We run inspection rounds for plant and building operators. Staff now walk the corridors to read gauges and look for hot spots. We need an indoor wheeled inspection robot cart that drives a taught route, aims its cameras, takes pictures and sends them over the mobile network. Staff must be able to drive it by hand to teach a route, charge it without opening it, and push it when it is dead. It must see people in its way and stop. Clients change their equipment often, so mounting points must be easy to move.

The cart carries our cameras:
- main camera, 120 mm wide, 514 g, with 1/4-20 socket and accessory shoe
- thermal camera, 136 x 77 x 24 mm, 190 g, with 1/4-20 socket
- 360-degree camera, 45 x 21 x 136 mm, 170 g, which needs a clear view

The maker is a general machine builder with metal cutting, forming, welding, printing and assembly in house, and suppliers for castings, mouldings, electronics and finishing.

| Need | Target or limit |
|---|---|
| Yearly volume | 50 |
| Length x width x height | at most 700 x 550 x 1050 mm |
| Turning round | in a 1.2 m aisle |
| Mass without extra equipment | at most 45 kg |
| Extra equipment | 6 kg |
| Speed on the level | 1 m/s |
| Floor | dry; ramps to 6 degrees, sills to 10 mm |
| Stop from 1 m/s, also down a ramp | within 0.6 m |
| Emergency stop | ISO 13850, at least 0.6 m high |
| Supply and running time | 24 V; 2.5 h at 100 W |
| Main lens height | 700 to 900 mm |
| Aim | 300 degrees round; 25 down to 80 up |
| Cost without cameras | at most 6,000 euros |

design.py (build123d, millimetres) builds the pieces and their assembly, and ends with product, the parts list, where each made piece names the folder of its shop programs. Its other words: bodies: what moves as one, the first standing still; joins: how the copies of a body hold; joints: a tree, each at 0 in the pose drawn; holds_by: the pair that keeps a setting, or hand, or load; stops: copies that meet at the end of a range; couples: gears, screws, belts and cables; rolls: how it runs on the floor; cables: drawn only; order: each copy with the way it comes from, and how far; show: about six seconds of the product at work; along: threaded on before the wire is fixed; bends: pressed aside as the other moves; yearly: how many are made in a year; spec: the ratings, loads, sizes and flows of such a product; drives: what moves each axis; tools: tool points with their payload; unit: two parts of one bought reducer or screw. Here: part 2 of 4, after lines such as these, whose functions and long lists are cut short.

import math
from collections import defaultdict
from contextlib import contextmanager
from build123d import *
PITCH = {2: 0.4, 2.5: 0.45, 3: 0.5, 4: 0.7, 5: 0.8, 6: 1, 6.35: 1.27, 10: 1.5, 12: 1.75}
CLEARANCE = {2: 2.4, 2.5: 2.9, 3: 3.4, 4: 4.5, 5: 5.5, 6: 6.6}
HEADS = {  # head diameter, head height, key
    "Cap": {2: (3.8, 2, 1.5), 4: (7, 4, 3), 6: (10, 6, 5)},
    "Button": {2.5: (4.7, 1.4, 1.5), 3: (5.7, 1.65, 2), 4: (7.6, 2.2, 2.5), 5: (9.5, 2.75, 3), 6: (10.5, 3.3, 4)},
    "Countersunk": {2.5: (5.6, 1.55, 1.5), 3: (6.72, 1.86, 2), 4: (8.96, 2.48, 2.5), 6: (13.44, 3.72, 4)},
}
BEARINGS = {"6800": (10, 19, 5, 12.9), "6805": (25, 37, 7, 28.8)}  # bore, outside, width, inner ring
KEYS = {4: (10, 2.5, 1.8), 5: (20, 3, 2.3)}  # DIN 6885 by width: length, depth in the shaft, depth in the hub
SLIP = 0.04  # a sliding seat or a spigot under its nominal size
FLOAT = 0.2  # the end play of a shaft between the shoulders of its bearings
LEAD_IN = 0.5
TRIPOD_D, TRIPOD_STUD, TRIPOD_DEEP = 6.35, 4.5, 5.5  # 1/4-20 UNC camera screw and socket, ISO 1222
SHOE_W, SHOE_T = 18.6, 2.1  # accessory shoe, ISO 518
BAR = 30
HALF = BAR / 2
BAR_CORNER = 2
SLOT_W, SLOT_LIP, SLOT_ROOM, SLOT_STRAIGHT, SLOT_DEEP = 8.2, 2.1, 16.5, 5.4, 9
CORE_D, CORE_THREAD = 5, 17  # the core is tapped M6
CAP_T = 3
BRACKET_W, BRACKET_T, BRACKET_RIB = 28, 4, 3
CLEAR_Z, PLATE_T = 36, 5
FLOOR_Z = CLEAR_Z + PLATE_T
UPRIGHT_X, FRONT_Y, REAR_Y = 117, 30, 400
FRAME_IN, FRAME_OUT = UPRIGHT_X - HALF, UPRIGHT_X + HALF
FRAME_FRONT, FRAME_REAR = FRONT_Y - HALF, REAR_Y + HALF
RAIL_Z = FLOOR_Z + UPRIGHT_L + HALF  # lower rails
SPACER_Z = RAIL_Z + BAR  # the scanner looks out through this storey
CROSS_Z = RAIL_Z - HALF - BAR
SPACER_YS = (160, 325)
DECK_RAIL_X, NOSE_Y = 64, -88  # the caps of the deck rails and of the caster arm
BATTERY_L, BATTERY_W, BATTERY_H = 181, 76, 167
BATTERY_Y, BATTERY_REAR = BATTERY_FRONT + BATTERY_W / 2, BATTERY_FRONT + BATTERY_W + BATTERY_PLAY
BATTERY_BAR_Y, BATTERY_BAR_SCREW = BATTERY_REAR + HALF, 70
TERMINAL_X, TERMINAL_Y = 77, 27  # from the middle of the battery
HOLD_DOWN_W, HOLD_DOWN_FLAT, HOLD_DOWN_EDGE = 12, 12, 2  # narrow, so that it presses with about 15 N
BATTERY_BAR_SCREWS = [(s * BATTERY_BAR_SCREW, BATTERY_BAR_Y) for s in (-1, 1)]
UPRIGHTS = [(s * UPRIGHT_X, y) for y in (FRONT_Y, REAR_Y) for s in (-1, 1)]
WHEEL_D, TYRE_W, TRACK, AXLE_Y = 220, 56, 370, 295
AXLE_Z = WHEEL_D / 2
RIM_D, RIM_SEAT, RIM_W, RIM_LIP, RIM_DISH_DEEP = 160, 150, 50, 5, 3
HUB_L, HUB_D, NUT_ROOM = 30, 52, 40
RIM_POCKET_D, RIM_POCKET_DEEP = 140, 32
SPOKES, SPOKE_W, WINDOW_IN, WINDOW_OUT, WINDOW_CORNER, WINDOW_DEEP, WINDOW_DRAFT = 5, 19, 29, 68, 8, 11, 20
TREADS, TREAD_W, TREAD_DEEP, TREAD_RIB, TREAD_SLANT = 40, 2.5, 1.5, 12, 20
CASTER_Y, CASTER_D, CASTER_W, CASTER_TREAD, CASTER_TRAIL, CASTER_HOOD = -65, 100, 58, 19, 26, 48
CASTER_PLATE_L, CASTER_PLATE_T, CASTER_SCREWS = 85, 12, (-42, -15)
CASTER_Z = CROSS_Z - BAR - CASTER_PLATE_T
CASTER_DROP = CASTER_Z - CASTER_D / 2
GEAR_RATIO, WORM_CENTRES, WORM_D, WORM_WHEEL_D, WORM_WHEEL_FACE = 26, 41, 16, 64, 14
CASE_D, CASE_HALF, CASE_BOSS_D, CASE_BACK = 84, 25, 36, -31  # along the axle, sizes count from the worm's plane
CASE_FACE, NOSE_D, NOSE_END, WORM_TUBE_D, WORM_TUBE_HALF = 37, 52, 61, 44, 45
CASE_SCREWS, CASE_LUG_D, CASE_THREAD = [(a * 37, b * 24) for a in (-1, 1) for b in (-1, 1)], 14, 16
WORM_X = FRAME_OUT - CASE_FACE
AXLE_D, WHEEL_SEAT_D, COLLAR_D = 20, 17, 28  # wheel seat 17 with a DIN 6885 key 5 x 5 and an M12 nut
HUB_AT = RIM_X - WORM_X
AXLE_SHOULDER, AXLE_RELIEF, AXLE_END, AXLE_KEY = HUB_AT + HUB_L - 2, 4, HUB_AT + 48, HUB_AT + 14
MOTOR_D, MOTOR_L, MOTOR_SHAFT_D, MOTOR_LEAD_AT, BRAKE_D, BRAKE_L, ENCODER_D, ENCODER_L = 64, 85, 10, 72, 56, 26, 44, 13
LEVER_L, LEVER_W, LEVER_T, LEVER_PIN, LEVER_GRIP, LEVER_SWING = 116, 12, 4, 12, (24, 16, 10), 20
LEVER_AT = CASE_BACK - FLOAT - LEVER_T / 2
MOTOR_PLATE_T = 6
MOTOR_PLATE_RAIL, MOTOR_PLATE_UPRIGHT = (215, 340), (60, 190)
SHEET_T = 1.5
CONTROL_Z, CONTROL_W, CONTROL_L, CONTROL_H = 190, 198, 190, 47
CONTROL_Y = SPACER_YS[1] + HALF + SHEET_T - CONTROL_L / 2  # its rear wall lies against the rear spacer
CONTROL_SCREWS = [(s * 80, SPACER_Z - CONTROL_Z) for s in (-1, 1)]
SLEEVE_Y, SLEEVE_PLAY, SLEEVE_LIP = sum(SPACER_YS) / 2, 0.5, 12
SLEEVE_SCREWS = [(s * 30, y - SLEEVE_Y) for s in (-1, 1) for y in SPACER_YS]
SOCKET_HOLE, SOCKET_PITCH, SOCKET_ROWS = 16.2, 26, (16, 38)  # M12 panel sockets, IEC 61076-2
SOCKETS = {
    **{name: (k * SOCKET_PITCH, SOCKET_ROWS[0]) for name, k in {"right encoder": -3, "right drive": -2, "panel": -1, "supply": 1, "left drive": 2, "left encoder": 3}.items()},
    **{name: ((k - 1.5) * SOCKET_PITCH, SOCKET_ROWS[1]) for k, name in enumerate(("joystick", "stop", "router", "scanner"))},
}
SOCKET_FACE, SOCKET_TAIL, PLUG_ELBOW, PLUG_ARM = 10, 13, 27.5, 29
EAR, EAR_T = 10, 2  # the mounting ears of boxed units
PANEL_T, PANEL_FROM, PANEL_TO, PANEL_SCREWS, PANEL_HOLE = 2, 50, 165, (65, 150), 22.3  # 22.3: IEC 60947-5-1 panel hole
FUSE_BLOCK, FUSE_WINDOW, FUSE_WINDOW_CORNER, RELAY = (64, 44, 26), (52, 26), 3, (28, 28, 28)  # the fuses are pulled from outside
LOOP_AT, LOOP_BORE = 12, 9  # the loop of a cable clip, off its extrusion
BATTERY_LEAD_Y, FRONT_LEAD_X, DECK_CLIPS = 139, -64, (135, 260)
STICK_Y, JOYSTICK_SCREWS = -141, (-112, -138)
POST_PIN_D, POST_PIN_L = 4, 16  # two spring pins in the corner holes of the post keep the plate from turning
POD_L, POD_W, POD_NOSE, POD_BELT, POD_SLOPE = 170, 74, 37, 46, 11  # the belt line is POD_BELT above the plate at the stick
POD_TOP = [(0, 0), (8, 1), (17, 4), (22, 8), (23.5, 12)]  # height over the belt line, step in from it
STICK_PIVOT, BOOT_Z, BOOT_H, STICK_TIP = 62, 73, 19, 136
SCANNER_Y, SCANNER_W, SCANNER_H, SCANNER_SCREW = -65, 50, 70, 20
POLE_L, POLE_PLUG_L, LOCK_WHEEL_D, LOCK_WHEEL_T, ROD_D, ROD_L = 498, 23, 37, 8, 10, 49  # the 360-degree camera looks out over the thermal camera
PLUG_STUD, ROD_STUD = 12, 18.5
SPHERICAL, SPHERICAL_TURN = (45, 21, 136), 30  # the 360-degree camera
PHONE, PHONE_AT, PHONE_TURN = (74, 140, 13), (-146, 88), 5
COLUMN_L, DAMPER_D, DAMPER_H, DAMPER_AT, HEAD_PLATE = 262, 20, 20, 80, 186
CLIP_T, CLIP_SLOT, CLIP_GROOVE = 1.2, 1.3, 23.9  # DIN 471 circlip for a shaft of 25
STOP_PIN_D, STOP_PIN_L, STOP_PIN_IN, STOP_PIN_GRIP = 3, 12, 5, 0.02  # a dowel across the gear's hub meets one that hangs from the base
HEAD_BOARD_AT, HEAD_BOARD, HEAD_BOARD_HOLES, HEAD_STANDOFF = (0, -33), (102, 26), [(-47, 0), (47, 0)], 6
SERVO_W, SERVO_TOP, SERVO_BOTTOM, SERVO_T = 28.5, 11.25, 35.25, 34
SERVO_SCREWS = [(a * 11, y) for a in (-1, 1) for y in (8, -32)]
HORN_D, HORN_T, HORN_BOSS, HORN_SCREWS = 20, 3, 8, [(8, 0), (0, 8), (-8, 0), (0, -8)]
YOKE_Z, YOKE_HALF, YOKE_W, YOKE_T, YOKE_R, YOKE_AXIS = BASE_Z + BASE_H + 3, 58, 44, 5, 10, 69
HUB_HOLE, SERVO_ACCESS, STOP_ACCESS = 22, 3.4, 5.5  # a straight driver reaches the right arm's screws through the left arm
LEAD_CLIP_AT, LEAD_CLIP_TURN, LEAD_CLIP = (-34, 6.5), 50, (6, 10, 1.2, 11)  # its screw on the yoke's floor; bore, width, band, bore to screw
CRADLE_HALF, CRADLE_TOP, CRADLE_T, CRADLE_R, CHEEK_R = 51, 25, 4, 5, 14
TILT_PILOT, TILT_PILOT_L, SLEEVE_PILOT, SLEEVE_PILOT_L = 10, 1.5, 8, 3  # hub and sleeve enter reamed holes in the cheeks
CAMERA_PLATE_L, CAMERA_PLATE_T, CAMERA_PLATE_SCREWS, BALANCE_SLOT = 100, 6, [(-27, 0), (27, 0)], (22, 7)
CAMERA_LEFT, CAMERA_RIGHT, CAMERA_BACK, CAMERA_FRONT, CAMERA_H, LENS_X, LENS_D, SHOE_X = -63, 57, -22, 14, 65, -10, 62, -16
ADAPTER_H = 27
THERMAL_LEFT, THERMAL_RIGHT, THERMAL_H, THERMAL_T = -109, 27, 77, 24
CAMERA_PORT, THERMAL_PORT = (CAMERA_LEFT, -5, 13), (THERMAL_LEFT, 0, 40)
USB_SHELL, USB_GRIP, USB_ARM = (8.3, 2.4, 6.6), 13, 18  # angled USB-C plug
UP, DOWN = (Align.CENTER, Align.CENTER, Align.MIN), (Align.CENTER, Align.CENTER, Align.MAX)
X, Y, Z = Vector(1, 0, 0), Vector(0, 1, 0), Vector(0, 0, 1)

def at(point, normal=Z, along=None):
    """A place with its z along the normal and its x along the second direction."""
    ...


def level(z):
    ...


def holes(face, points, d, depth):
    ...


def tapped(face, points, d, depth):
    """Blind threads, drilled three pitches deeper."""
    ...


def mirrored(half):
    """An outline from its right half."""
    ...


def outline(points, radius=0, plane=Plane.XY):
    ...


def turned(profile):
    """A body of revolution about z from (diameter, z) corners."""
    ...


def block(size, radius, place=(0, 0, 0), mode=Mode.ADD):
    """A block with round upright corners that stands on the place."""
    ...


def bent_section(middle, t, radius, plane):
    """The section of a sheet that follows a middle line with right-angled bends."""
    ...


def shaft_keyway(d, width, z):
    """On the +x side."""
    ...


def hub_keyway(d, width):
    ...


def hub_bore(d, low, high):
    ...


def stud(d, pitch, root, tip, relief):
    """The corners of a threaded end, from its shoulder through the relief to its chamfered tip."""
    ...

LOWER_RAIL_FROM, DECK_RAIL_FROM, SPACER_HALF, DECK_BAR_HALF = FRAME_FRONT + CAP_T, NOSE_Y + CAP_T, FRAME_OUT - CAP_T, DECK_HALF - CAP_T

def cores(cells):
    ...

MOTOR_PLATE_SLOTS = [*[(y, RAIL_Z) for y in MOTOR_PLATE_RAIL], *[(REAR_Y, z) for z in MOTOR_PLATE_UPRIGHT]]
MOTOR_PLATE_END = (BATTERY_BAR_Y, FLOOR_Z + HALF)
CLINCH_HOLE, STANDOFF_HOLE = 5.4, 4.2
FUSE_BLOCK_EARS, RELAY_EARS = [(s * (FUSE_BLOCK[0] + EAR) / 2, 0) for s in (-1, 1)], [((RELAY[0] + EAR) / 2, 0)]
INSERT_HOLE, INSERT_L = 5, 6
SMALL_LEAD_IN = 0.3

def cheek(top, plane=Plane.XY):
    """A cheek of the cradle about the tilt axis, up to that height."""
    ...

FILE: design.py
def make_cradle():
    t = CRADLE_T
    with BuildPart() as cradle:
        extrude(bent_section(mirrored([(CRADLE_HALF - t / 2, -2 * CHEEK_R), (CRADLE_HALF - t / 2, CRADLE_TOP - t / 2)]), t, CRADLE_R, Plane.XZ), YOKE_W / 2, both=True)
        extrude(cheek(CRADLE_TOP, Plane.YZ), CRADLE_HALF, both=True, mode=Mode.INTERSECT)
        with BuildSketch(level(CRADLE_TOP)):
            SlotOverall(*BALANCE_SLOT, rotation=90)
        extrude(amount=-t, mode=Mode.SUBTRACT)
        holes(level(CRADLE_TOP), CAMERA_PLATE_SCREWS, CLEARANCE[4], t)
        for side, pilot, d in ((1, TILT_PILOT, CLEARANCE[2]), (-1, SLEEVE_PILOT, SERVO_ACCESS)):
            face = at((side * CRADLE_HALF, 0, 0), X * side, Y)
            holes(face, [(0, 0)], pilot, t)
            holes(face, HORN_SCREWS, d, t)
    return cradle.part


def make_camera_plate():
    with BuildPart() as plate:
        block((CAMERA_PLATE_L, YOKE_W, CAMERA_PLATE_T), 4)
        with BuildSketch():
            SlotOverall(*BALANCE_SLOT, rotation=90)
        extrude(amount=CAMERA_PLATE_T, mode=Mode.SUBTRACT)
        holes(level(CAMERA_PLATE_T), CAMERA_PLATE_SCREWS, 4, CAMERA_PLATE_T)
    return plate.part


# ================================================================ the top of the pole
STUD_RELIEF, PLUG_THREAD = 2, 13
SET_SCREW_L, ROD_THREAD = 12.7, 10  # the camera's stud is a set screw, threaded right to the rod's end
PLUG_PROFILE = [*stud(6, PITCH[6], 0, -PLUG_STUD, STUD_RELIEF)[::-1], (BAR - 1, 0), (BAR, 0.5), (BAR, POLE_PLUG_L - 7), (20, POLE_PLUG_L - 3), (20, POLE_PLUG_L)]
ROD_PROFILE = [(ROD_D - 2, -ROD_STUD), (ROD_D, 1 - ROD_STUD), (ROD_D, ROD_L)]
LOCK_WHEEL_PROFILE = [(LOCK_WHEEL_D - 2, 0), (LOCK_WHEEL_D, 1), (LOCK_WHEEL_D, LOCK_WHEEL_T - 1), (LOCK_WHEEL_D - 2, LOCK_WHEEL_T)]


def make_pole_plug():
    with BuildPart() as plug:
        turned([(0, -PLUG_STUD), *PLUG_PROFILE, (0, POLE_PLUG_L)])
        tapped(level(POLE_PLUG_L), [(0, 0)], ROD_D, PLUG_THREAD)
    return plug.part


def make_lock_wheel():
    """A jam nut on the rod's M10 thread."""
    with BuildPart() as wheel:
        turned([(ROD_D, 0), *LOCK_WHEEL_PROFILE, (ROD_D, LOCK_WHEEL_T)])
    return wheel.part


def make_camera_rod():
    with BuildPart() as rod:
        turned([(0, -ROD_STUD), *ROD_PROFILE, (0, ROD_L)])
        tapped(level(ROD_L), [(0, 0)], TRIPOD_D, ROD_THREAD)
    return rod.part


# ================================================================ bought parts: fasteners and machine elements
def hexagon(across, z, height, mode=Mode.ADD):
    with BuildSketch(level(z)) as sketch:
        RegularPolygon(across / 2, 6, major_radius=False)
    extrude(sketch.sketch, height, mode=mode)


def make_screw(kind, d, length):
    head, high, key = HEADS[kind][d]
    crown, top = {
        "Cap": ([(d, 0), (head, 0), (head, 0.9 * high), (0.9 * head, high)], high),
        "Button": ([(d, 0), (head, 0), (head, 0.15 * high), (0.8 * head, 0.65 * high), (1.2 * key, high)], high),
        "Countersunk": ([(d, -high), (head, 0)], 0),
    }[kind]
    with BuildPart() as screw:
        turned([(0, -length), (0.8 * d, -length), (d, 0.1 * d - length), *crown, (0, top)])
        hexagon(key, top, -0.55 * high, Mode.SUBTRACT)
    return screw.part


def make_set_screw():
    """Its socket is at z = 0."""
    with BuildPart() as screw:
        Cylinder(TRIPOD_D / 2, SET_SCREW_L, align=DOWN)
        chamfer(screw.edges().filter_by(GeomType.CIRCLE), LEAD_IN)
        hexagon(TRIPOD_D / 2, 0, -3, Mode.SUBTRACT)
    return screw.part


NUT_UNDER, NUT_NECK, NUT_BALL_D, NUT_BALL_AT = 4.2, 1.6, 3, (0, 5.2, -4.2)


def make_slot_nut():
    """A hammer nut, turned tight: its shoulders bear under the lips at z = 0 and the slot runs along x."""
    length, width, bevel = 16, 7.8, 1.8
    with BuildPart() as nut:
        extrude(outline(mirrored([(length / 2 - bevel, -NUT_UNDER), (length / 2, bevel - NUT_UNDER), (length / 2, 0), (width / 2, 0), (width / 2, NUT_NECK)]), plane=Plane.YZ), width / 2, both=True)
        for across, z, height in ((length, 0, -NUT_UNDER), (width, 0, NUT_NECK)):
            with BuildSketch(level(z)) as waste:
                Rectangle(2 * length, 2 * length)
                Rectangle(width, across, mode=Mode.SUBTRACT)
                fillet([v for v in waste.vertices() if v.X * v.Y > 0 and abs(v.X) < width], 0.45 * width)  # two round corners let it turn one way
            extrude(amount=height, mode=Mode.SUBTRACT)
        with Locations(NUT_BALL_AT):
            Sphere(NUT_BALL_D / 2)  # sprung: it presses on the slot's bevel, and the nut stays where it is put
        Hole(3)
    return nut.part


def make_bracket(leg):
    """Its legs run along x and z from the corner of the joint."""
    with BuildPart() as bracket:
        extrude(outline([(0, 0), (leg, 0), (leg, BRACKET_T), (BRACKET_T, leg), (0, leg)], plane=Plane.XZ), BRACKET_W / 2, both=True)
        with Locations((BRACKET_T, 0, BRACKET_T)):
            Box(leg, BRACKET_W - 2 * BRACKET_RIB, leg, align=(Align.MIN, Align.CENTER, Align.MIN), mode=Mode.SUBTRACT)
        spots = [(s, 0) for s in sorted({HALF, leg - HALF})]
        holes(level(BRACKET_T), spots, CLEARANCE[6], BRACKET_T)
        holes(at((BRACKET_T, 0, 0), X, Z), spots, CLEARANCE[6], BRACKET_T)
    return bracket.part


def make_end_cap(cells):
    with BuildPart() as cap:
        block((cells * BAR, BAR, CAP_T), BAR_CORNER)
        chamfer(cap.edges().group_by(Axis.Z)[-1], 0.6)
        with Locations(*cores(cells)):
            Cylinder(CORE_D / 2 - 0.4, 6, align=DOWN)
            with PolarLocations(0, 3):
                Box(CORE_D + 0.04, 0.6, 5, align=DOWN)  # the ribs stand 0.3 higher as sold, and are drawn crushed
    return cap.part


def make_ring(bore, outside, height):
    with BuildPart() as ring:
        Cylinder(outside / 2, height, align=UP)
        Hole(bore / 2)
    return ring.part


def make_inner_ring(number):
    bore, _, width, inner = BEARINGS[number]
    return make_ring(bore, inner, width)


def make_outer_ring(number):
    """With the balls and the seals, which lie 0.3 below its faces."""
    _, outside, width, inner = BEARINGS[number]
    land = outside - 0.3 * (outside - inner)
    with BuildPart() as ring:
        turned([(outside, 0), (outside, width), (land, width), (land, width - 0.3), (inner + 0.1, width - 0.3), (inner + 0.1, 0.3), (land, 0.3), (land, 0)])
    return ring.part


def make_key(width):
    with BuildPart() as key:
        with BuildSketch():
            SlotOverall(KEYS[width][0], width)
        extrude(amount=width)
    return key.part


def make_nut(d, across, height, collar=0):
    with BuildPart() as nut:
        hexagon(across, 0, height)
        if collar:
            Cylinder(0.47 * across, height + collar, align=UP)
        Hole(d / 2)
    return nut.part


def make_flange_nut():
    with BuildPart() as nut:
        hexagon(7, 0, 4.6)
        Cylinder(5, 0.8, align=UP)
        Hole(2)
    return nut.part


def make_circlip():
    inner, lug, wide, gap = CLIP_GROOVE / 2, 4.4, 3, 4.2
    with BuildPart() as ring:
        with BuildSketch():
            with Locations((0, 0.2 * wide)):
                Circle(inner + 0.8 * wide)
            with Locations((0, -0.6 * inner)):
                Rectangle(gap + 2 * lug, inner, align=(Align.CENTER, Align.MAX))
            Circle(inner + lug, mode=Mode.INTERSECT)
            Circle(inner, mode=Mode.SUBTRACT)
            Rectangle(gap, 2 * inner, align=(Align.CENTER, Align.MAX), mode=Mode.SUBTRACT)
            with Locations((0, -inner - 1.5)), GridLocations(gap + lug, 0, 2, 1):
                Circle(1, mode=Mode.SUBTRACT)
        extrude(amount=CLIP_T)
    return ring.part


def make_dowel():
    r = STOP_PIN_D / 2
    with BuildPart() as pin:
        Cylinder(r, STOP_PIN_L, align=UP)
        chamfer(pin.edges().filter_by(GeomType.CIRCLE), SMALL_LEAD_IN)
    return pin.part


def make_lead_clip():
    """A P-clip with its screw on z; the leads run along y."""
    bore, width, band, reach = LEAD_CLIP
    with BuildPart() as clip:
        with Locations((reach, 0, 0)):
            Box(reach + width / 2, width, 2 * band, align=(Align.MAX, Align.CENTER, Align.MIN))
        fillet(clip.edges().filter_by(Axis.Z).group_by(Axis.X)[0], 0.4 * width)
        with Locations(at((reach, 0, bore / 2 + band), Y)):
            Cylinder(bore / 2 + band, width)
            Cylinder(bore / 2, width, mode=Mode.SUBTRACT)
        holes(level(2 * band), [(0, 0)], CLEARANCE[4], 2 * band)
    return clip.part


def make_grommet(hole, bore, panel):
    with BuildPart() as grommet:
        turned([(bore + 1, 2), (hole + 4, 2), (hole + 6, 0), (hole, 0), (hole, -panel), (hole + 2.4, -panel), (hole, -panel - 2), (bore + 1, -panel - 2), (bore, -panel - 1), (bore, 1)])
    return grommet.part


def make_bush(hole, bore, flange, length):
    with BuildPart() as bush:
        turned([(bore, 1.5), (flange, 1.5), (flange, 0), (hole + 0.3, 0), (hole + 0.3, -length), (bore, -length)])
    return bush.part


def make_clinch_nut():
    with BuildPart() as nut:
        turned([(4, -0.9), (CLINCH_HOLE, -0.9), (CLINCH_HOLE, 0), (7.9, 0), (7.9, 2), (4, 2)])
    return nut.part


def make_insert():
    with BuildPart() as insert:
        Cylinder(INSERT_HOLE / 2, INSERT_L, align=DOWN)
        Hole(2)
    return insert.part


def make_male_standoff():
    with BuildPart() as standoff:
        hexagon(5.5, 0, HEAD_STANDOFF)
        Cylinder(1.5, PLATE_T, align=DOWN)
        holes(level(HEAD_STANDOFF), [(0, 0)], 3, HEAD_STANDOFF - 1)
    return standoff.part


def make_damper_plate():
    with BuildPart() as plate:
        turned([(6, 0), (DAMPER_D - 0.6, 0), (DAMPER_D - 0.6, 2), (9.4, 2), (9.4, 7), (0, 7), (0, 6), (6, 6)])
    return plate.part


def make_damper_rubber():
    with BuildPart() as rubber:
        turned([(0, 7), (9.4, 7), (9.4, 2), (DAMPER_D, 2), (DAMPER_D, DAMPER_H - 2), (9.4, DAMPER_H - 2), (9.4, DAMPER_H - 7), (0, DAMPER_H - 7)])
    return rubber.part


def make_spring_pin():
    with BuildPart() as pin:
        turned([(POST_PIN_D - 1.6, 0), (POST_PIN_D - 0.8, 0), (POST_PIN_D, -0.75), (POST_PIN_D, 0.75 - POST_PIN_L), (POST_PIN_D - 0.8, -POST_PIN_L), (POST_PIN_D - 1.6, -POST_PIN_L)])
        Box(0.5, POST_PIN_D, POST_PIN_L, align=(Align.CENTER, Align.MAX, Align.MAX), mode=Mode.SUBTRACT)
    return pin.part


def make_cable_clip(leads):
    """It locks in a slot along x by a quarter turn; its loop lies the way that the leads run."""
    # Its tie is pulled tight round the leads; it is drawn as an open loop
    with BuildPart() as clip:
        turned([(0, -SLOT_LIP), (7.8, -SLOT_LIP), (7.8, 0), (14, 0), (14, 2), (8, 3), (8, LOOP_AT - 3), (0, LOOP_AT - 3)])
        block((5, 14, -2), 1.5, (0, 0, -SLOT_LIP))
        with Locations(at((0, 0, LOOP_AT), leads)):
            Cylinder(LOOP_BORE / 2 + 1.2, 4.8)
            Cylinder(LOOP_BORE / 2, 14, mode=Mode.SUBTRACT)
    return clip.part


# ================================================================ bought units: running gear
def rim_windows():
    with BuildSketch(level(RIM_W - RIM_DISH_DEEP)) as sketch:
        Circle(WINDOW_OUT)
        Circle(WINDOW_IN, mode=Mode.SUBTRACT)
        with PolarLocations(0, SPOKES):
            Rectangle(RIM_D, SPOKE_W, align=(Align.MIN, Align.CENTER), mode=Mode.SUBTRACT)
        fillet(sketch.vertices(), WINDOW_CORNER)
    return sketch.sketch


def make_rim():
    """The tyre is foamed onto it, between its two flanges."""
    flanges = [(RIM_D - 2, 0), (RIM_D, 1), (RIM_D, RIM_LIP), (RIM_SEAT, RIM_LIP)]
    dish = [(RIM_SEAT - 3, RIM_W), (RIM_POCKET_D, RIM_W - RIM_DISH_DEEP), (NUT_ROOM + 2 * LEAD_IN, RIM_W - RIM_DISH_DEEP), (NUT_ROOM, RIM_W - RIM_DISH_DEEP - LEAD_IN), (NUT_ROOM, HUB_L)]
    with BuildPart() as rim:
        turned([*flanges, *[(d, RIM_W - z) for d, z in flanges[::-1]], *dish, *hub_bore(WHEEL_SEAT_D, 0, HUB_L)])
        with BuildSketch():
            Circle(RIM_POCKET_D / 2)
            Circle(HUB_D / 2, mode=Mode.SUBTRACT)
        extrude(amount=RIM_POCKET_DEEP, mode=Mode.SUBTRACT)
        extrude(rim_windows(), WINDOW_DEEP, dir=-Z, taper=WINDOW_DRAFT, mode=Mode.SUBTRACT)
        hub_keyway(WHEEL_SEAT_D, 5)
    return rim.part


def make_tyre():
    r, bead, mid, half = WHEEL_D / 2, RIM_D / 2 + 0.5, RIM_W / 2, TYRE_W / 2
    with BuildPart() as tyre:
        with BuildSketch(Plane.XZ):
            with BuildLine():
                Polyline((bead, 0), (bead, RIM_LIP), (RIM_SEAT / 2, RIM_LIP), (RIM_SEAT / 2, RIM_W - RIM_LIP), (bead, RIM_W - RIM_LIP), (bead, RIM_W))
                for s in (-1, 1):
                    ThreePointArc((bead, mid + s * mid), (r - 18, mid + s * half), (r - 5, mid + s * (half - 7)))
                ThreePointArc((r - 5, mid - half + 7), (r, mid), (r - 5, mid + half - 7))
            make_face()
        revolve(axis=Axis.Z)
        shoulders = [Pos(r - TREAD_DEEP, 0, mid + s * TREAD_RIB / 2) * Rot(90 - 90 * s, 0, 0) * Rot(TREAD_SLANT, 0, 0) * Rot(0, -15, 0) for s in (-1, 1)]
        with PolarLocations(0, TREADS), Locations(*shoulders):
            Box(8, TREAD_W, half, align=(Align.MIN, Align.CENTER, Align.MIN), mode=Mode.SUBTRACT)
    return tyre.part


def make_hub_cap():
    with BuildPart() as cap:
        turned([(NUT_ROOM - 2.5, -8), (NUT_ROOM - 1, -8), (NUT_ROOM + 0.3, -7), (NUT_ROOM + 0.3, 0), (46, 0), (46, 1.5), (38, 3.6), (0, 4.4), (0, 3), (NUT_ROOM - 2.5, 2.2)])
    return cap.part


CASTER_PIN, CASTER_AXLE = 12, 8


def make_caster_stem():
    with BuildPart() as stem:
        turned([(0, CASTER_PLATE_T - 1), (8, CASTER_PLATE_T - 1), (10, CASTER_PLATE_T - 2), (10, 0), (CASTER_PIN, 0), (CASTER_PIN, -50), (0, -50)])
        hexagon(19, 0, -8)
    return stem.part


def make_caster_hood():
    """The stem's collar is at z = 0, and the wheels trail toward +x."""
    r, gap, axle = CASTER_D / 2, CASTER_W - 2 * CASTER_TREAD - 1, at((CASTER_TRAIL, 0, -CASTER_DROP), -Y, X)
    with BuildPart() as hood:
        with BuildSketch(axle):
            Circle(r + 9)
            add(outline([(0, 0), (2 * r, 1.1 * r), (2 * r, 2 * r), (-2 * r, 2 * r), (-2 * r, 0.7 * r)]), mode=Mode.INTERSECT)
        extrude(amount=CASTER_HOOD / 2, both=True)
        fillet(hood.edges().filter_by(GeomType.CIRCLE), 3)
        with Locations(level(-8.2)):
            Cone(16, 13, 50, align=DOWN)
        with Locations(axle):
            Cylinder(r + 1, CASTER_W, mode=Mode.SUBTRACT)
            Cylinder(r - 9, gap)
            Cylinder(CASTER_AXLE / 2, CASTER_W - 10)
            with Locations(*[Rot(0, 0, a) * Pos(r - 8, 0) for a in (8, 24, 60, 90)]):
                Box(20, 4, gap)  # ribs between the wheels
        with Locations(level(-20)):
            Cylinder(gap / 2, 40, align=DOWN)
        holes(level(0), [(0, 0)], CASTER_PIN + 0.2, 50.2)
    return hood.part


def make_caster_wheel():
    d, w = CASTER_D, CASTER_TREAD
    with BuildPart() as wheel:
        turned([(CASTER_AXLE + 0.2, 0), (d, 0), (d, w - 1), (d - 17, w - 1), (d - 19, w - 2), (d - 21, w - 0.5), (0, w + 0.5), (0, w - 4), (CASTER_AXLE + 0.2, w - 4)])
        fillet(wheel.edges().filter_by(GeomType.CIRCLE).filter_by(lambda e: e.radius > d / 2 - 1), 4)
    return wheel.part


def make_gear_case(side):
    """z is the axle, outboard, from the worm's plane; y is up."""
    flange = at((-side * WORM_TUBE_HALF, WORM_CENTRES, 0), X * -side)
    with BuildPart() as case:
        turned([(0, CASE_BACK), (CASE_BOSS_D, CASE_BACK), (CASE_BOSS_D, -CASE_HALF), (CASE_D - 10, -CASE_HALF), (CASE_D, 5 - CASE_HALF), (CASE_D, CASE_HALF), (NOSE_D, CASE_HALF + 5),
                (NOSE_D, NOSE_END - 1), (NOSE_D - 2, NOSE_END), (0, NOSE_END)])
        with Locations(flange):
            Cylinder(WORM_TUBE_D / 2, 2 * WORM_TUBE_HALF, align=DOWN)
            Cylinder(MOTOR_D / 2, 6, align=DOWN)
        with Locations(level(CASE_FACE)), Locations(*CASE_SCREWS):
            Cylinder(CASE_LUG_D / 2, CASE_FACE - 6, align=DOWN)
        tapped(level(CASE_FACE), CASE_SCREWS, 6, CASE_THREAD)
        Cylinder(WORM_WHEEL_D / 2 + 0.5, WORM_WHEEL_FACE + 2 * FLOAT, mode=Mode.SUBTRACT)
        holes(level(NOSE_END), [(0, 0)], AXLE_D + SLIP, NOSE_END + CASE_HALF - 5)
        holes(at((0, 0, CASE_BACK), -Z), [(0, 0)], LEVER_PIN + SLIP, 8)
        holes(flange, [(0, 0)], WORM_D + 0.1, 2 * WORM_TUBE_HALF - 8)
    return case.part


def make_axle():
    # The teeth of its wheel, its clutch, bearings and seal lie inside the unit
    face, inner = WORM_WHEEL_FACE / 2, 6 - CASE_HALF
    with BuildPart() as axle:
        turned([(0, inner), (AXLE_D, inner), (AXLE_D, -face), (WORM_WHEEL_D, -face), (WORM_WHEEL_D, face), (AXLE_D, face), (AXLE_D, NOSE_END + 1), (COLLAR_D, NOSE_END + 1), (COLLAR_D, HUB_AT),
                (WHEEL_SEAT_D - SLIP, HUB_AT), (WHEEL_SEAT_D - SLIP, AXLE_SHOULDER - LEAD_IN), (WHEEL_SEAT_D - 1, AXLE_SHOULDER), *stud(12, PITCH[12], AXLE_SHOULDER, AXLE_END, AXLE_RELIEF), (0, AXLE_END)])
        shaft_keyway(WHEEL_SEAT_D, 5, AXLE_KEY)
    return axle.part


def make_motor_stator():
    """It stands on the gear case at z = 0; the lead of motor and brake leaves at -y."""
    with BuildPart() as stator:
        turned([(0, 0), (MOTOR_D, 0), (MOTOR_D, MOTOR_L - 2), (MOTOR_D - 4, MOTOR_L), (0, MOTOR_L)])
        with Locations(at((0, 3 - MOTOR_D / 2, MOTOR_LEAD_AT), -Y)):
            Cylinder(6, 7, align=UP)
        holes(level(MOTOR_L - 8), [(0, 0)], 43, MOTOR_L - 18)  # inside the magnets
        Hole(MOTOR_SHAFT_D / 2 + 0.05)
    return stator.part


def make_motor_armature():
    """The worm is cut on its shaft."""
    tip = 9 - 2 * WORM_TUBE_HALF
    with BuildPart() as armature:
        turned([(0, tip), (WORM_D, tip), (WORM_D, -FLOAT), (MOTOR_SHAFT_D, -FLOAT), (MOTOR_SHAFT_D, 10.2), (20, 10.2), (36, 14), (42, 18), (42, 58), (36, 64), (22, 64), (22, MOTOR_L - 8.2),
                (MOTOR_SHAFT_D, MOTOR_L - 8.2), (MOTOR_SHAFT_D, MOTOR_L + BRAKE_L), (0, MOTOR_L + BRAKE_L)])
    return armature.part


def make_encoder_housing():
    with BuildPart() as housing:
        turned([(ENCODER_D - 6, 0), (ENCODER_D, 0), (ENCODER_D, ENCODER_L - 1), (ENCODER_D - 2, ENCODER_L), (0, ENCODER_L), (0, ENCODER_L - 2), (ENCODER_D - 6, ENCODER_L - 2)])
        with Locations((0, 1 - ENCODER_D / 2, ENCODER_L / 2)):
            Box(14, 8, 10)
    return housing.part


def make_freewheel_lever():
    """It lies along x, and its pin works the clutch in the gear case."""
    with BuildPart() as lever:
        Cylinder(LEVER_PIN, LEVER_T)
        Box(LEVER_L - 1, LEVER_W, LEVER_T, align=(Align.MIN, Align.CENTER, Align.CENTER))
        Cylinder(LEVER_PIN / 2, LEVER_T / 2 + 8, align=UP)
        block(LEVER_GRIP, 5, (LEVER_L - LEVER_GRIP[0] / 2, 0, -LEVER_GRIP[2] / 2))
    return lever.part


# ================================================================ bought units: electrics
TERMINAL_WELL = 16


def make_battery():
    """Its terminals stand in wells at the rear corners."""
    with BuildPart() as battery:
        block((BATTERY_L - 1, BATTERY_W - 1, BATTERY_H), 3)
        block((BATTERY_L, BATTERY_W, BATTERY_H - 22), 3)
        block((BATTERY_L, BATTERY_W, 19), 3, (0, 0, BATTERY_H - 20))
        for s in (-1, 1):
            block((34, 34, TERMINAL_WELL), 3, (s * (TERMINAL_X + 3), TERMINAL_Y, BATTERY_H - TERMINAL_WELL), Mode.SUBTRACT)
            with Locations((s * TERMINAL_X, TERMINAL_Y, BATTERY_H - TERMINAL_WELL)):
                Cylinder(6, 4, align=UP)
        holes(level(BATTERY_H - TERMINAL_WELL + 4), [(s * TERMINAL_X, TERMINAL_Y) for s in (-1, 1)], 5, 9)
    return battery.part


def make_terminal_lug():
    """A crimped lug in its insulating boot; the wire leaves along +y."""
    with BuildPart() as lug:
        block((16, 24, 10), 4, (0, 2, 0))
        fillet(lug.edges().group_by(Axis.Z)[-1], 2)
        holes(level(10), [(0, 0)], 10.5, 7)
        Hole(CLEARANCE[5] / 2)
    return lug.part


def port_pitch(length, ports):
    return (length - 8) / ports


def make_boxed_unit(size, screws, fins=0, ports=3):
    """A closed case on a base plate with mounting ears, with a row of sockets on each long side."""
    length, width, height = size
    with BuildPart() as unit:
        block(size, 3)
        reach = [x for x, _ in screws] + [0]
        left, right = min(min(reach) - EAR / 2, -length / 2), max(reach) + EAR / 2
        block((right - left, width, EAR_T), 3, ((left + right) / 2, 0, 0))
        holes(level(EAR_T), screws, CLEARANCE[4], EAR_T)
        with Locations((0, 0, height / 2)), GridLocations(port_pitch(length, ports), width, ports, 2):
            Box(0.8 * port_pitch(length, ports), 1.6, 9, mode=Mode.SUBTRACT)
        if fins:
            with Locations(level(height)), GridLocations((length - 10) / fins, 0, fins, 1):
                Box(4, width, 6, align=DOWN, mode=Mode.SUBTRACT)
    return unit.part


def make_fuse_block():
    with BuildPart() as unit:
        add(make_boxed_unit(FUSE_BLOCK, FUSE_BLOCK_EARS))
        with GridLocations(12, 0, 4, 1):
            Box(5, 19, 7, align=DOWN)  # the heads of its blade fuses
    return unit.part


def make_panel_socket():
    """It goes through the wall from inside, which is z = 0."""
    with BuildPart() as socket:
        turned([(0, -SOCKET_TAIL), (8, -SOCKET_TAIL), (8, -9), (16, -9), (16, -3), (20, -3), (20, 0), (16, 0), (16, SOCKET_FACE), (12, SOCKET_FACE), (12, 1), (8.4, 1), (8.4, SOCKET_FACE - 0.5), (0, SOCKET_FACE - 0.5)])
        with Locations((4.2, 0, 1)):
            Box(1.4, 0.9, SOCKET_FACE, align=UP, mode=Mode.SUBTRACT)  # the keyway of its coding
    return socket.part


def make_angled_plug():
    """Where it sits in its socket; the lead leaves along +x."""
    # Its threaded ring turns on the moulded body
    with BuildPart() as plug:
        turned([(8.7, 1.5), (12, 1.5), (12, SOCKET_FACE), (15, SOCKET_FACE), (15, 19), (13, 19), (13, PLUG_ELBOW + 4), (8, PLUG_ELBOW + 6.5), (0, PLUG_ELBOW + 6.5), (0, SOCKET_FACE), (8.7, SOCKET_FACE)])
        with Locations(at((0, 0, PLUG_ELBOW), X)):
            Cone(6, 4.5, PLUG_ARM, align=UP)
    return plug.part


def make_usb_plug():
    """Its grip meets the camera at z = 0, and the lead leaves along +x."""
    with BuildPart() as plug:
        block((USB_GRIP, 7, USB_GRIP), 3)
        fillet(plug.edges().group_by(Axis.Z)[-1], 1.5)
        block((*USB_SHELL[:2], -USB_SHELL[2]), 1.1)
        with Locations(at((0, 0, USB_GRIP - 4.5), X)):
            Cone(3.2, 2.4, USB_ARM, align=UP)
    return plug.part


STOP_TRAVEL, STOP_DEEP, SWITCH_DEEP = 5, 47, 46


def make_stop_body():
    with BuildPart() as body:
        turned([(0, -13), (22, -13), (22, 0), (29.5, 0), (29.5, 10), (27.5, 11), (18.3, 11), (18.3, 5), (0, 5)])
    return body.part


def make_stop_head():
    with BuildPart() as head:
        turned([(0, 10), (18, 10), (18, 20), (40, 20), (40, 39), (0, 39)])
        fillet(head.edges().group_by(Axis.Z)[-1], 9)
    return head.part


def make_stop_contacts():
    with BuildPart() as contacts:
        block((29.5, 29.5, 6), 2, (0, 0, -19))
        block((20, 38, STOP_DEEP - 19), 1, (0, 0, -STOP_DEEP))
    return contacts.part


def make_switch_body():
    """It goes through the panel from behind; the panel's front is z = 0."""
    with BuildPart() as body:
        turned([(0, 12 - SWITCH_DEEP), (42, 12 - SWITCH_DEEP), (42, -PANEL_T), (22, -PANEL_T), (22, 10), (12.2, 10), (12.2, -6), (18.2, -6), (18.2, -10), (0, -10)])
        with Locations(level(-SWITCH_DEEP)), GridLocations(22, 0, 2, 1):
            Cylinder(4, 12, align=UP)
    return body.part


def make_switch_spindle():
    with BuildPart() as spindle:
        turned([(0, -9.9), (18, -9.9), (18, -6.1), (12, -6.1), (12, 10.1), (0, 10.1)])
        block((6.04, 6.04, 8), 0.5, (0, 0, 10))  # a tight square for the key
    return spindle.part


def make_switch_key():
    with BuildPart() as key:
        turned([(0, 10.1), (18, 10.1), (18, 20), (0, 20)])
        block((40, 7, 16), 3, (0, 0, 15))
        block((6, 6, 8), 0.5, (0, 0, 10), Mode.SUBTRACT)
    return key.part


def make_scanner_body():
    """It stands on z = 0; its lead leaves at -y."""
    with BuildPart() as body:
        block((SCANNER_W, SCANNER_W, SCANNER_H / 2), 6)
        chamfer(body.edges().group_by(Axis.Z)[-1], 1.5)
        holes(at((0, 0, 0), -Z, X), [(-SCANNER_SCREW, 0), (SCANNER_SCREW, 0)], 3, 7)
    return body.part


def make_scanner_lamp():
    with BuildPart() as lens:
        turned([(0, 0), (4, 0), (3, 0.8), (0, 1)])
    return lens.part


def make_scanner_window():
    with BuildPart() as window:
        turned([(0, SCANNER_H / 2), (47, SCANNER_H / 2), (43, SCANNER_H), (0, SCANNER_H)])
        fillet(window.edges().group_by(Axis.Z)[-1], 4)
    return window.part


BELT = Pos(0, 0, POD_BELT) * Rot(POD_SLOPE, 0, 0)  # the joystick's pieces have the stick on z and the plate at z = 0
POD_FOOT = 76


def pod_outline(height, step):
    with BuildSketch(BELT * Pos(0, POD_L / 2 - POD_NOSE, height)) as sketch:
        SlotOverall(POD_L - 2 * step, POD_W - 2 * step, rotation=90)
    return sketch.sketch


def make_joystick_top():
    with BuildPart() as top:
        loft([pod_outline(*row) for row in POD_TOP])
        with Locations(level(BOOT_Z)):
            Cone(27, 23, 12, align=DOWN)
        holes(level(BOOT_Z), [(0, 0)], 22, BOOT_Z - STICK_PIVOT - 3)
        with Locations(level(STICK_PIVOT)):
            Sphere(9.05, mode=Mode.SUBTRACT)
    return top.part


def make_joystick_bottom():
    with BuildPart() as bottom:
        with BuildSketch(Pos(0, POD_FOOT / 2 - 27, 0)) as foot:
            SlotOverall(POD_FOOT, 54, rotation=90)
        loft([foot.sketch, pod_outline(-12, 3), pod_outline(-2.5, 1.5)], ruled=True)
        loft([pod_outline(-2.5, -0.8), pod_outline(0, -0.8)])
        block((34, 27, 28), 8, (0, -20, -4))  # the charger's three-pin XLR socket
        extrude(pod_outline(-5.5, -2) - pod_outline(-5.5, 3), 1.5, mode=Mode.SUBTRACT)  # the groove under the belt
        holes(at((0, -20, -4), -Z), [(0, 0)], 19, 12)
        holes(at((0, 0, 0), -Z, -X), [(0, y - STICK_Y) for y in JOYSTICK_SCREWS], 5, 8)
    return bottom.part


def make_joystick_keypad():
    face = BELT * Pos(0, 76, POD_TOP[-1][0])
    with BuildPart() as keypad:
        block((40, 84, 0.6), 17, face)
        with Locations(face * Pos(0, -14)), GridLocations(17, 22, 2, 2):
            Cylinder(5.5, 1.4, align=UP)
        with Locations(face * Pos(0, 16)):
            Cylinder(6, 1.4, align=UP)
        block((26, 5, 1), 2, face * Pos(0, 30))
    return keypad.part


def make_joystick_boot():
    folds = [(42, 0), (42, 2), (31, 5), (39, 9), (27, 13), (35, 17), (12, BOOT_H)]
    with BuildPart() as boot:
        turned([(d, BOOT_Z + z) for d, z in [*folds, (8, BOOT_H), (8, BOOT_H - 1.5), (28, 16), (22, 13), (33, 9), (26, 5), (36, 0)]])
    return boot.part


def make_joystick_lever():
    skirt = BOOT_Z + BOOT_H + 2
    with BuildPart() as lever:
        turned([(0, STICK_PIVOT), (8, STICK_PIVOT), (8, skirt), (38, skirt), (38, skirt + 2), (17, skirt + 13), (17, skirt + 15), (15.5, skirt + 16), (17, skirt + 17), (17.5, STICK_TIP - 14), (15, STICK_TIP), (0, STICK_TIP)])
        fillet(lever.edges().group_by(Axis.Z)[-1], 5.5)
        with Locations(level(STICK_PIVOT)):
            Sphere(9)
    return lever.part


SERVO_SOCKET = (SERVO_W / 2 + 3.75, -8, -18)

def make_servo_case():
    """Its front is at z = 0 with the output on z; the bus socket is on its +x side."""
    with BuildPart() as case:
        block((SERVO_W, SERVO_TOP + SERVO_BOTTOM, SERVO_T), 2, (0, (SERVO_TOP - SERVO_BOTTOM) / 2, -SERVO_T))
        with Locations(SERVO_SOCKET):
            Box(7.5, 9, 10, align=(Align.CENTER, Align.MIN, Align.CENTER))
        holes(level(0), [(0, 0)], 12.1, 10)
        holes(level(0), SERVO_SCREWS, 2.5, 5)
        holes(at((0, 0, -SERVO_T), -Z, -X), SERVO_SCREWS, 2.5, 5)
    return case.part


def make_servo_horn():
    with BuildPart() as horn:
        turned([(0, -9.9), (12, -9.9), (12, 0.2), (HORN_D + 0.5, 0.2), (HORN_D + 0.5, HORN_T), (HORN_BOSS - SLIP, HORN_T), (HORN_BOSS - SLIP, HORN_T + 1.5), (HORN_BOSS - 1, HORN_T + 2), (0, HORN_T + 2)])
        holes(level(HORN_T), HORN_SCREWS, 2, HORN_T)
    return horn.part


def make_lamp():
    with BuildPart() as lamp:
        turned([(0, 0), (3.8, 0), (3.8, 1), (3, 1), (3, 4), (2.2, 4.9), (0, 5.2)])
        Box(3, 0.5, 4, align=DOWN)
    return lamp.part


# ================================================================ bought units: cameras, each with its tripod socket on z and looking along +y
def tripod_socket():
    holes(at((0, 0, 0), -Z), [(0, 0)], TRIPOD_D, TRIPOD_DEEP)


def usb_port(point):
    return at(point, -X, -Z)


def usb_socket(point):
    block((USB_SHELL[0], USB_SHELL[1] - SLIP, -USB_SHELL[2] - 0.5), 1.1, usb_port(point), Mode.SUBTRACT)


SCREEN, SCREEN_AT = (72, 50), (-20, 30)


def make_camera_body():
    back = at((0, CAMERA_BACK, 0), -Y, X)
    with BuildPart() as body:
        block((CAMERA_RIGHT - CAMERA_LEFT, CAMERA_FRONT - CAMERA_BACK, CAMERA_H), 5, ((CAMERA_LEFT + CAMERA_RIGHT) / 2, (CAMERA_FRONT + CAMERA_BACK) / 2, 0))
        fillet(body.edges().group_by(Axis.Z)[-1], 2)
        block((30, 40, CAMERA_H - 6), 11, (CAMERA_RIGHT - 15.5, 16, 0))  # grip
        block((SCREEN[0] + 6, SCREEN[1] + 5, 3), 2, back * Pos(SCREEN_AT))
        block((27, 12, 12), 4, back * Pos(CAMERA_LEFT + 15, CAMERA_H - 3.5, -2))  # eyecup
        block((17, 7, 4), 2, back * Pos(CAMERA_LEFT + 15, CAMERA_H - 3.5, 7), Mode.SUBTRACT)
        with Locations(back):
            with Locations((33, 23)):
                Cylinder(10, 2, align=UP)  # control wheel
                Cylinder(3.5, 3, align=UP)
            with Locations((26, 7), (40, 7), (26, 40), (25, 52), (8, 61)):
                Cylinder(2.8, 1.5, align=UP)
        with Locations((24, -8, CAMERA_H), (46, -12, CAMERA_H)):
            Cylinder(9, 3, align=UP)  # dials
        with Locations((42, 24, CAMERA_H - 6)):
            Cylinder(6, 3, align=UP)  # shutter
        block((23, 20, 4), 1, (SHOE_X, -8, CAMERA_H))
        with Locations((SHOE_X, -9.5, CAMERA_H)):
            Box(SHOE_W, 21, SHOE_T, align=UP, mode=Mode.SUBTRACT)
            Box(12.6, 21, 4, align=UP, mode=Mode.SUBTRACT)
        usb_socket(CAMERA_PORT)
        tripod_socket()
    return body.part


def make_camera_lens():
    d = LENS_D
    with BuildPart() as lens:
        turned([(0, 0), (d - 2, 0), (d - 2, 9), (d - 1, 9), (d - 1, 14), (d - 3, 14), (d - 3, 16), (d - 0.5, 16), (d - 0.5, 32), (d - 10, 34), (d - 10, 48), (42, 48), (38, 44), (0, 46)])
    return lens.part


def make_screen(size, radius):
    with BuildPart() as screen:
        block((*size, 0.6), radius)
    return screen.part


def make_camera_screw():
    with BuildPart() as screw:
        turned([(0, -15), (TRIPOD_D, -15), (TRIPOD_D, 0), (14, 0), (14, 3), (32, 3), (32, 9), (0, 9)])
        with Locations(level(6)), PolarLocations(16.4, 16):
            Cylinder(1.3, 6, mode=Mode.SUBTRACT)
    return screw.part


def make_shoe_adapter():
    """Its foot lies in the shoe at z = 0, and the lower wheel clamps it there."""
    with BuildPart() as adapter:
        Box(SHOE_W - 0.2, 18, SHOE_T, align=UP)
        turned([(0, 0), (8, 0), (8, 4), (22, 4), (22, 10), (14, 11), (17, 15), (14, 19), (22, 20), (22, ADAPTER_H), (TRIPOD_D, ADAPTER_H), (TRIPOD_D, ADAPTER_H + TRIPOD_STUD), (0, ADAPTER_H + TRIPOD_STUD)])
        with Locations(level(7), level(ADAPTER_H - 3.5)), PolarLocations(11.4, 10):
            Cylinder(1.3, 7, mode=Mode.SUBTRACT)
    return adapter.part


THERMAL_SCREEN, THERMAL_SCREEN_AT = (86, 58), (-55, 39)


def make_thermal_camera():
    left, right, high, t = THERMAL_LEFT, THERMAL_RIGHT, THERMAL_H, THERMAL_T
    back, front = at((0, -t / 2, 0), -Y, X), at((0, t / 2, 0), Y, -X)
    with BuildPart() as body:
        extrude(outline([(left, 0), (right - 15, 0), (right, 17), (right, high - 9), (right - 14, high), (left, high)], 9, Plane.XZ), t / 2, both=True)
        fillet(body.faces().filter_by(Axis.Y).edges(), 4)
        block((THERMAL_SCREEN[0] + 8, THERMAL_SCREEN[1] + 2, -1.5), 3, back * Pos(THERMAL_SCREEN_AT) * Pos(3, 0), Mode.SUBTRACT)
        block((16, 4, -t), 1.9, back * Pos(right - 12, 12) * Rot(0, 0, 48), Mode.SUBTRACT)  # lanyard eye
        block((42, 30, 3), 8, front * Pos(-left - 32, high - 24))
        holes(front * level(3), [(-left - 23, high - 24), (-left - 42, high - 24)], 12, 2)  # thermal and visible lenses
        block((16, 7, 1), 3, (0, 0, high))  # shutter
        usb_socket(THERMAL_PORT)
        tripod_socket()
    return body.part


def make_spherical_camera():
    wide, thick, high = SPHERICAL
    with BuildPart() as body:
        block(SPHERICAL, 8)
        fillet(body.edges().group_by(Axis.Z)[-1], 7)
        for s in (-1, 1):
            with Locations(at((0, s * thick / 2, high - 20), Y * s)):
                Cone(11, 9.5, 1.2, align=UP)
                with Locations(level(-5)):
                    Sphere(10)  # fisheye lens
        with Locations(at((0, -thick / 2, 58), -Y)):
            Cylinder(5, 0.8, align=UP)  # shutter
        tripod_socket()
    return body.part


def make_phone():
    with BuildPart() as phone:
        block(PHONE, 12)
        fillet(phone.faces().filter_by(Axis.Z).edges(), 3)
        block((PHONE[0] - 8, PHONE[1] - 10, -1), 8, (0, 0, PHONE[2]), Mode.SUBTRACT)
        with Locations((0, -PHONE[1] / 2, PHONE[2] / 2)), GridLocations(17, 0, 3, 1):
            Box(10, 3, 3.5, mode=Mode.SUBTRACT)  # socket and speakers
        with Locations((-PHONE[0] / 2, 0, PHONE[2] / 2)), GridLocations(0, 26, 1, 3):
            Box(1.6, 16, 3)  # side keys
    return phone.part


# ================================================================ assembly: each copy is placed at its step
# The screws of the drives and the head, and the caster's stem, go in with medium threadlocker; the camera stud with a permanent one.
PLACES, BODIES, JOINS, ORDER = defaultdict(list), defaultdict(list), [], []
BENCHES = [ORDER]


def copy(piece, place, body="frame"):
    PLACES[piece].append(place)
    name = f"{piece}-{len(PLACES[piece])}"
    BODIES[body].append(name)
    return name


def step(names, way, travel, then=None, **more):
    """It leaves its place that way, and then by a second move if the first doesn't free it."""
    BENCHES[-1].append({"put": names, **({"path": [list(way * travel), list(then)]} if then else {"from": list(way), "travel": travel}), **more})
    return names


def put(piece, place, way, travel, body="frame", join=None, then=None):
    """One copy that comes from that way. join: (how, the copies that it is joined to)."""
    name = step([copy(piece, place, body)], way, travel, then)[0]
    if join:
        JOINS.extend([name, other, join[0]] for other in join[1:])
    return name


def put_unit(parts, way, travel):
    return step([copy(*part) for part in parts], way, travel)


@contextmanager
def bench(name, way, travel, **more):
    """What is built aside, and then goes in as one."""
    BENCHES.append([])
    yield
    ORDER.append({"group": name, "steps": BENCHES.pop()})
    step(["@" + name], way, travel, **more)


def normal(face):
    return Plane(face).z_dir


def screws(kind, d, length, face, points=((0, 0),), body="frame", then=None):
    """Screws whose heads bear on that face."""
    return step([copy(f"{kind} screw M{d}x{length}", face * Pos(p), body) for p in points], normal(face), length + (20 if then else 8), then)


def slot_nuts(points, out, along):
    """Hammer nuts drop into the slots at these points of a face, and turn a quarter."""
    for point in points:
        centre = Vector(point) - out * SLOT_LIP
        step([copy("Slot nut", at(centre, out, along))], out, 10, turn={"at": list(centre), "axis": list(out), "angle": 90})


def bracket(corner, a, b, slot=None):
    """A corner bracket whose leg along a is screwed on; the leg along b waits for its extrusion."""
    slot_nuts([corner + a * HALF], b, slot or a)
    put("Corner bracket", at(corner, b, a), b, 12)
    screws("Button", 6, 12, at(corner + a * HALF + b * BRACKET_T, b))


def bracket_nut(corner, a, b):
    slot_nuts([corner + b * HALF], a, b)


def bracket_screw(corner, a, b, then=None):
    screws("Button", 6, 12, at(corner + b * HALF + a * BRACKET_T, a), then=then)


def end_cap(piece, bar, point, out, along=Z):
    put(piece, at(point, out, along), out, 12, join=("press", bar))


def bearing(number, place, way, travel, body, shaft, fixed="frame"):
    """The inner ring is pressed on and the outer one slides in, so that no pressing goes through the balls."""
    inner, outer = put_unit([(f"Bearing {number} inner ring", place, body), (f"Bearing {number} outer ring", place, fixed)], way, travel)
    JOINS.append([inner, shaft, "press"])
    return outer


def cable_clip(bar, point, out, along, piece="Cable clip"):
    name = step([copy(piece, at(point, out, along))], out, 10, turn={"at": list(point), "axis": list(out), "angle": 90})[0]
    JOINS.append([name, bar, "clamp"])


SIDES = {"right": -1, "left": 1}
BOLT_SEAT = HALF - SLOT_DEEP  # from a bar's middle to the head of a through bolt

# ---- lower frame: the side frames close on the cross member, and the base plate goes under them
cross_member = put("Cross member", at((-FRAME_IN, FRONT_Y, CROSS_Z), X, Z), Z, 20)
ARM_CORNERS = [(Vector(s * HALF, FRAME_FRONT, CROSS_Z + z), -Y, X * s) for s in SIDES.values() for z in (-HALF, HALF)]
for corner in ARM_CORNERS:
    bracket_nut(*corner)
with bench("caster arm", -Y, 20):
    arm = put("Caster arm", at((0, DECK_RAIL_FROM, CROSS_Z), Y, Z), -Y, 20)
    for corner in ARM_CORNERS:
        bracket(*corner)
    end_cap("Arm cap", arm, (0, DECK_RAIL_FROM, CROSS_Z), -Y)
    slot_nuts([(0, y, CROSS_Z - BAR) for y in CASTER_SCREWS], -Z, Y)
    put("Caster plate", level(CASTER_Z), -Z, 20)
    screws("Countersunk", 6, 20, at((0, 0, CASTER_Z), -Z, -X), [(0, y) for y in CASTER_SCREWS])
screws("Cap", 6, 35, at((0, FRONT_Y + BOLT_SEAT, CROSS_Z), Y, Z), cores(2))
for corner in ARM_CORNERS:
    bracket_screw(*corner)
for side, s in SIDES.items():
    under, over = ((Vector(s * FRAME_IN, FRONT_Y, CROSS_Z + way * BAR), Z * way, X * -s) for way in (-1, 1))
    bracket_nut(*under)
    bracket_nut(*over)
    with bench(f"{side} side frame", X * s, 50):
        rail = put("Lower rail", at((s * UPRIGHT_X, LOWER_RAIL_FROM, RAIL_Z), Y, Z), Z, 20)
        step([copy("Upright", Pos(s * UPRIGHT_X, y, FLOOR_Z)) for y in (FRONT_Y, REAR_Y)], -Z, 20)
        screws("Cap", 6, 35, level(RAIL_Z + BOLT_SEAT), [(s * UPRIGHT_X, y) for y in (FRONT_Y, REAR_Y)])
        end_cap("Black end cap", rail, (s * UPRIGHT_X, LOWER_RAIL_FROM, RAIL_Z), -Y)
        end_cap("Black end cap", rail, (s * UPRIGHT_X, FRAME_REAR - CAP_T, RAIL_Z), Y)
        put("Hold-down pad", at((s * UPRIGHT_X, BATTERY_Y + HOLD_DOWN_W / 2, RAIL_Z - HALF), -Y, X), -Z, 10, join=("glue", rail))
        cable_clip(rail, (s * UPRIGHT_X, BATTERY_LEAD_Y, RAIL_Z - HALF), -Z, Y)
        bracket(*under)
        bracket(*over, Y)
    bracket_screw(*under)
    bracket_screw(*over)
cable_clip(cross_member, (FRONT_LEAD_X, FRONT_Y, CROSS_Z + BAR), Z, X)
with bench("base plate", -Z, 50):
    put("Battery bar", at((-FRAME_OUT, BATTERY_BAR_Y, FLOOR_Z + HALF), X, Z), Z, 20)
    slot_nuts([(x, y, FLOOR_Z) for x, y in BATTERY_BAR_SCREWS], -Z, X)
    put("Base plate", level(CLEAR_Z), -Z, 20)
    screws("Countersunk", 6, 12, at((0, 0, CLEAR_Z), -Z, -X), BATTERY_BAR_SCREWS)
screws("Countersunk", 6, 20, at((0, 0, CLEAR_Z), -Z, -X), UPRIGHTS)
CASTER = at((0, CASTER_Y, CASTER_Z), Z, -Y)
CASTER_AXLE_AT = (0, CASTER_Y - CASTER_TRAIL, CASTER_D / 2)
put_unit([("Caster stem", CASTER), ("Caster hood", CASTER, "caster"),
          *[("Caster wheel", at(Vector(CASTER_AXLE_AT) + X * s * (CASTER_W / 2 - CASTER_TREAD), X * s), f"{side} caster wheel") for side, s in SIDES.items()]], -Z, 20)

# ---- wheel drives
for side, s in SIDES.items():
    out, wheel, worm = X * s, f"{side} wheel", f"{side} worm"
    axle = at((s * WORM_X, AXLE_Y, AXLE_Z), out, Y * s)
    motor = at((s * WORM_X, AXLE_Y - WORM_TUBE_HALF, AXLE_Z + WORM_CENTRES), -Y, Z * -s)  # leads leave inboard
    lever = at((s * (WORM_X + LEVER_AT), AXLE_Y, AXLE_Z), out, Y.rotate(Axis.X, -LEVER_SWING / 2))
    plate = at((s * (FRAME_OUT + MOTOR_PLATE_T / 2) - MOTOR_PLATE_T / 2, 0, 0), X, Y)
    plate_face = at((s * (FRAME_OUT + MOTOR_PLATE_T), 0, 0), out, Y * s)
    slot_nuts([(s * FRAME_OUT, y, RAIL_Z) for y in MOTOR_PLATE_RAIL], out, Y)
    slot_nuts([(s * FRAME_OUT, REAR_Y, z) for z in MOTOR_PLATE_UPRIGHT], out, Z)
    with bench(f"{side} drive", -Y, BAR, then=out * 110):  # the lever passes in front of the rear upright
        put_unit([(f"{side.capitalize()} gear case", axle), ("Axle", axle, wheel), ("Freewheel lever", lever, f"{side} freewheel"), ("Motor stator", motor), ("Motor armature", motor, worm),
                  ("Brake body", motor * level(MOTOR_L)), ("Encoder housing", motor * level(MOTOR_L + BRAKE_L))], Z, 20)
        put("Motor plate", plate, out, 100)
        screws("Cap", 6, 20, axle * level(CASE_FACE + MOTOR_PLATE_T), CASE_SCREWS)
    screws("Button", 6, 14, plate_face, [(s * y, z) for y, z in MOTOR_PLATE_SLOTS])
    screws("Button", 6, 20, plate_face, [(s * MOTOR_PLATE_END[0], MOTOR_PLATE_END[1])])
    put("Key 5x5x20", axle * at((WHEEL_SEAT_D / 2 - KEYS[5][1], 0, AXLE_KEY), X, Z), Y * s, 10, wheel)
    hub = axle * level(HUB_AT)
    rim, _ = put_unit([("Rim", hub, wheel), ("Tyre", hub, wheel)], out, 60)
    put("Washer M12", hub * level(HUB_L), out, 30, wheel)
    put("Lock nut M12", hub * level(HUB_L + 2.5), out, 30, wheel)
    put("Hub cap", hub * level(RIM_W - RIM_DISH_DEEP), out, 20, wheel, ("press", rim))

# ---- spacers with the control lid, the drawer and the rear panel
for y in SPACER_YS:
    slot_nuts([(s * UPRIGHT_X, y, RAIL_Z + HALF) for s in (-1, 1)], Z, Y)
with bench("spacers", Z, 70):
    put("Control lid", Pos(0, SLEEVE_Y, CONTROL_Z), Z, 20)
    for y in SPACER_YS:
        with bench(f"spacer at {y}", Z, 20):
            spacer = put("Spacer", at((-SPACER_HALF, y, SPACER_Z), X, Z), Z, 20)
            for s in (-1, 1):
                end_cap("Black end cap", spacer, (s * SPACER_HALF, y, SPACER_Z), X * s)
            slot_nuts([(x, y, SPACER_Z - HALF) for x, along in SLEEVE_SCREWS if SLEEVE_Y + along == y], -Z, X)
    screws("Button", 6, 10, at((0, SLEEVE_Y, SPACER_Z - HALF - SHEET_T), -Z, X), SLEEVE_SCREWS)
for y in SPACER_YS:
    screws("Cap", 6, 28, level(SPACER_Z + BOLT_SEAT), [(s * UPRIGHT_X, y) for s in (-1, 1)])
    slot_nuts([(s * DECK_RAIL_X, y, SPACER_Z + HALF) for s in (-1, 1)], Z, X)
CONTROL = Pos(0, CONTROL_Y, CONTROL_Z)
CONTROL_REAR = CONTROL * at((0, CONTROL_L / 2, 0), Y, -X)
SOCKET_PLACES = {name: CONTROL * at((x, CONTROL_L / 2 - SHEET_T, z), Y, Z if z == max(SOCKET_ROWS) else -Z) for name, (x, z) in SOCKETS.items()}  # the upper leads leave upward
SOCKET_KINDS = {name: "Power" if name in ("supply", "right drive", "left drive") else "Signal" for name in SOCKETS}
slot_nuts([(x, SPACER_YS[1] + HALF, SPACER_Z) for x, _ in CONTROL_SCREWS], Y, X)
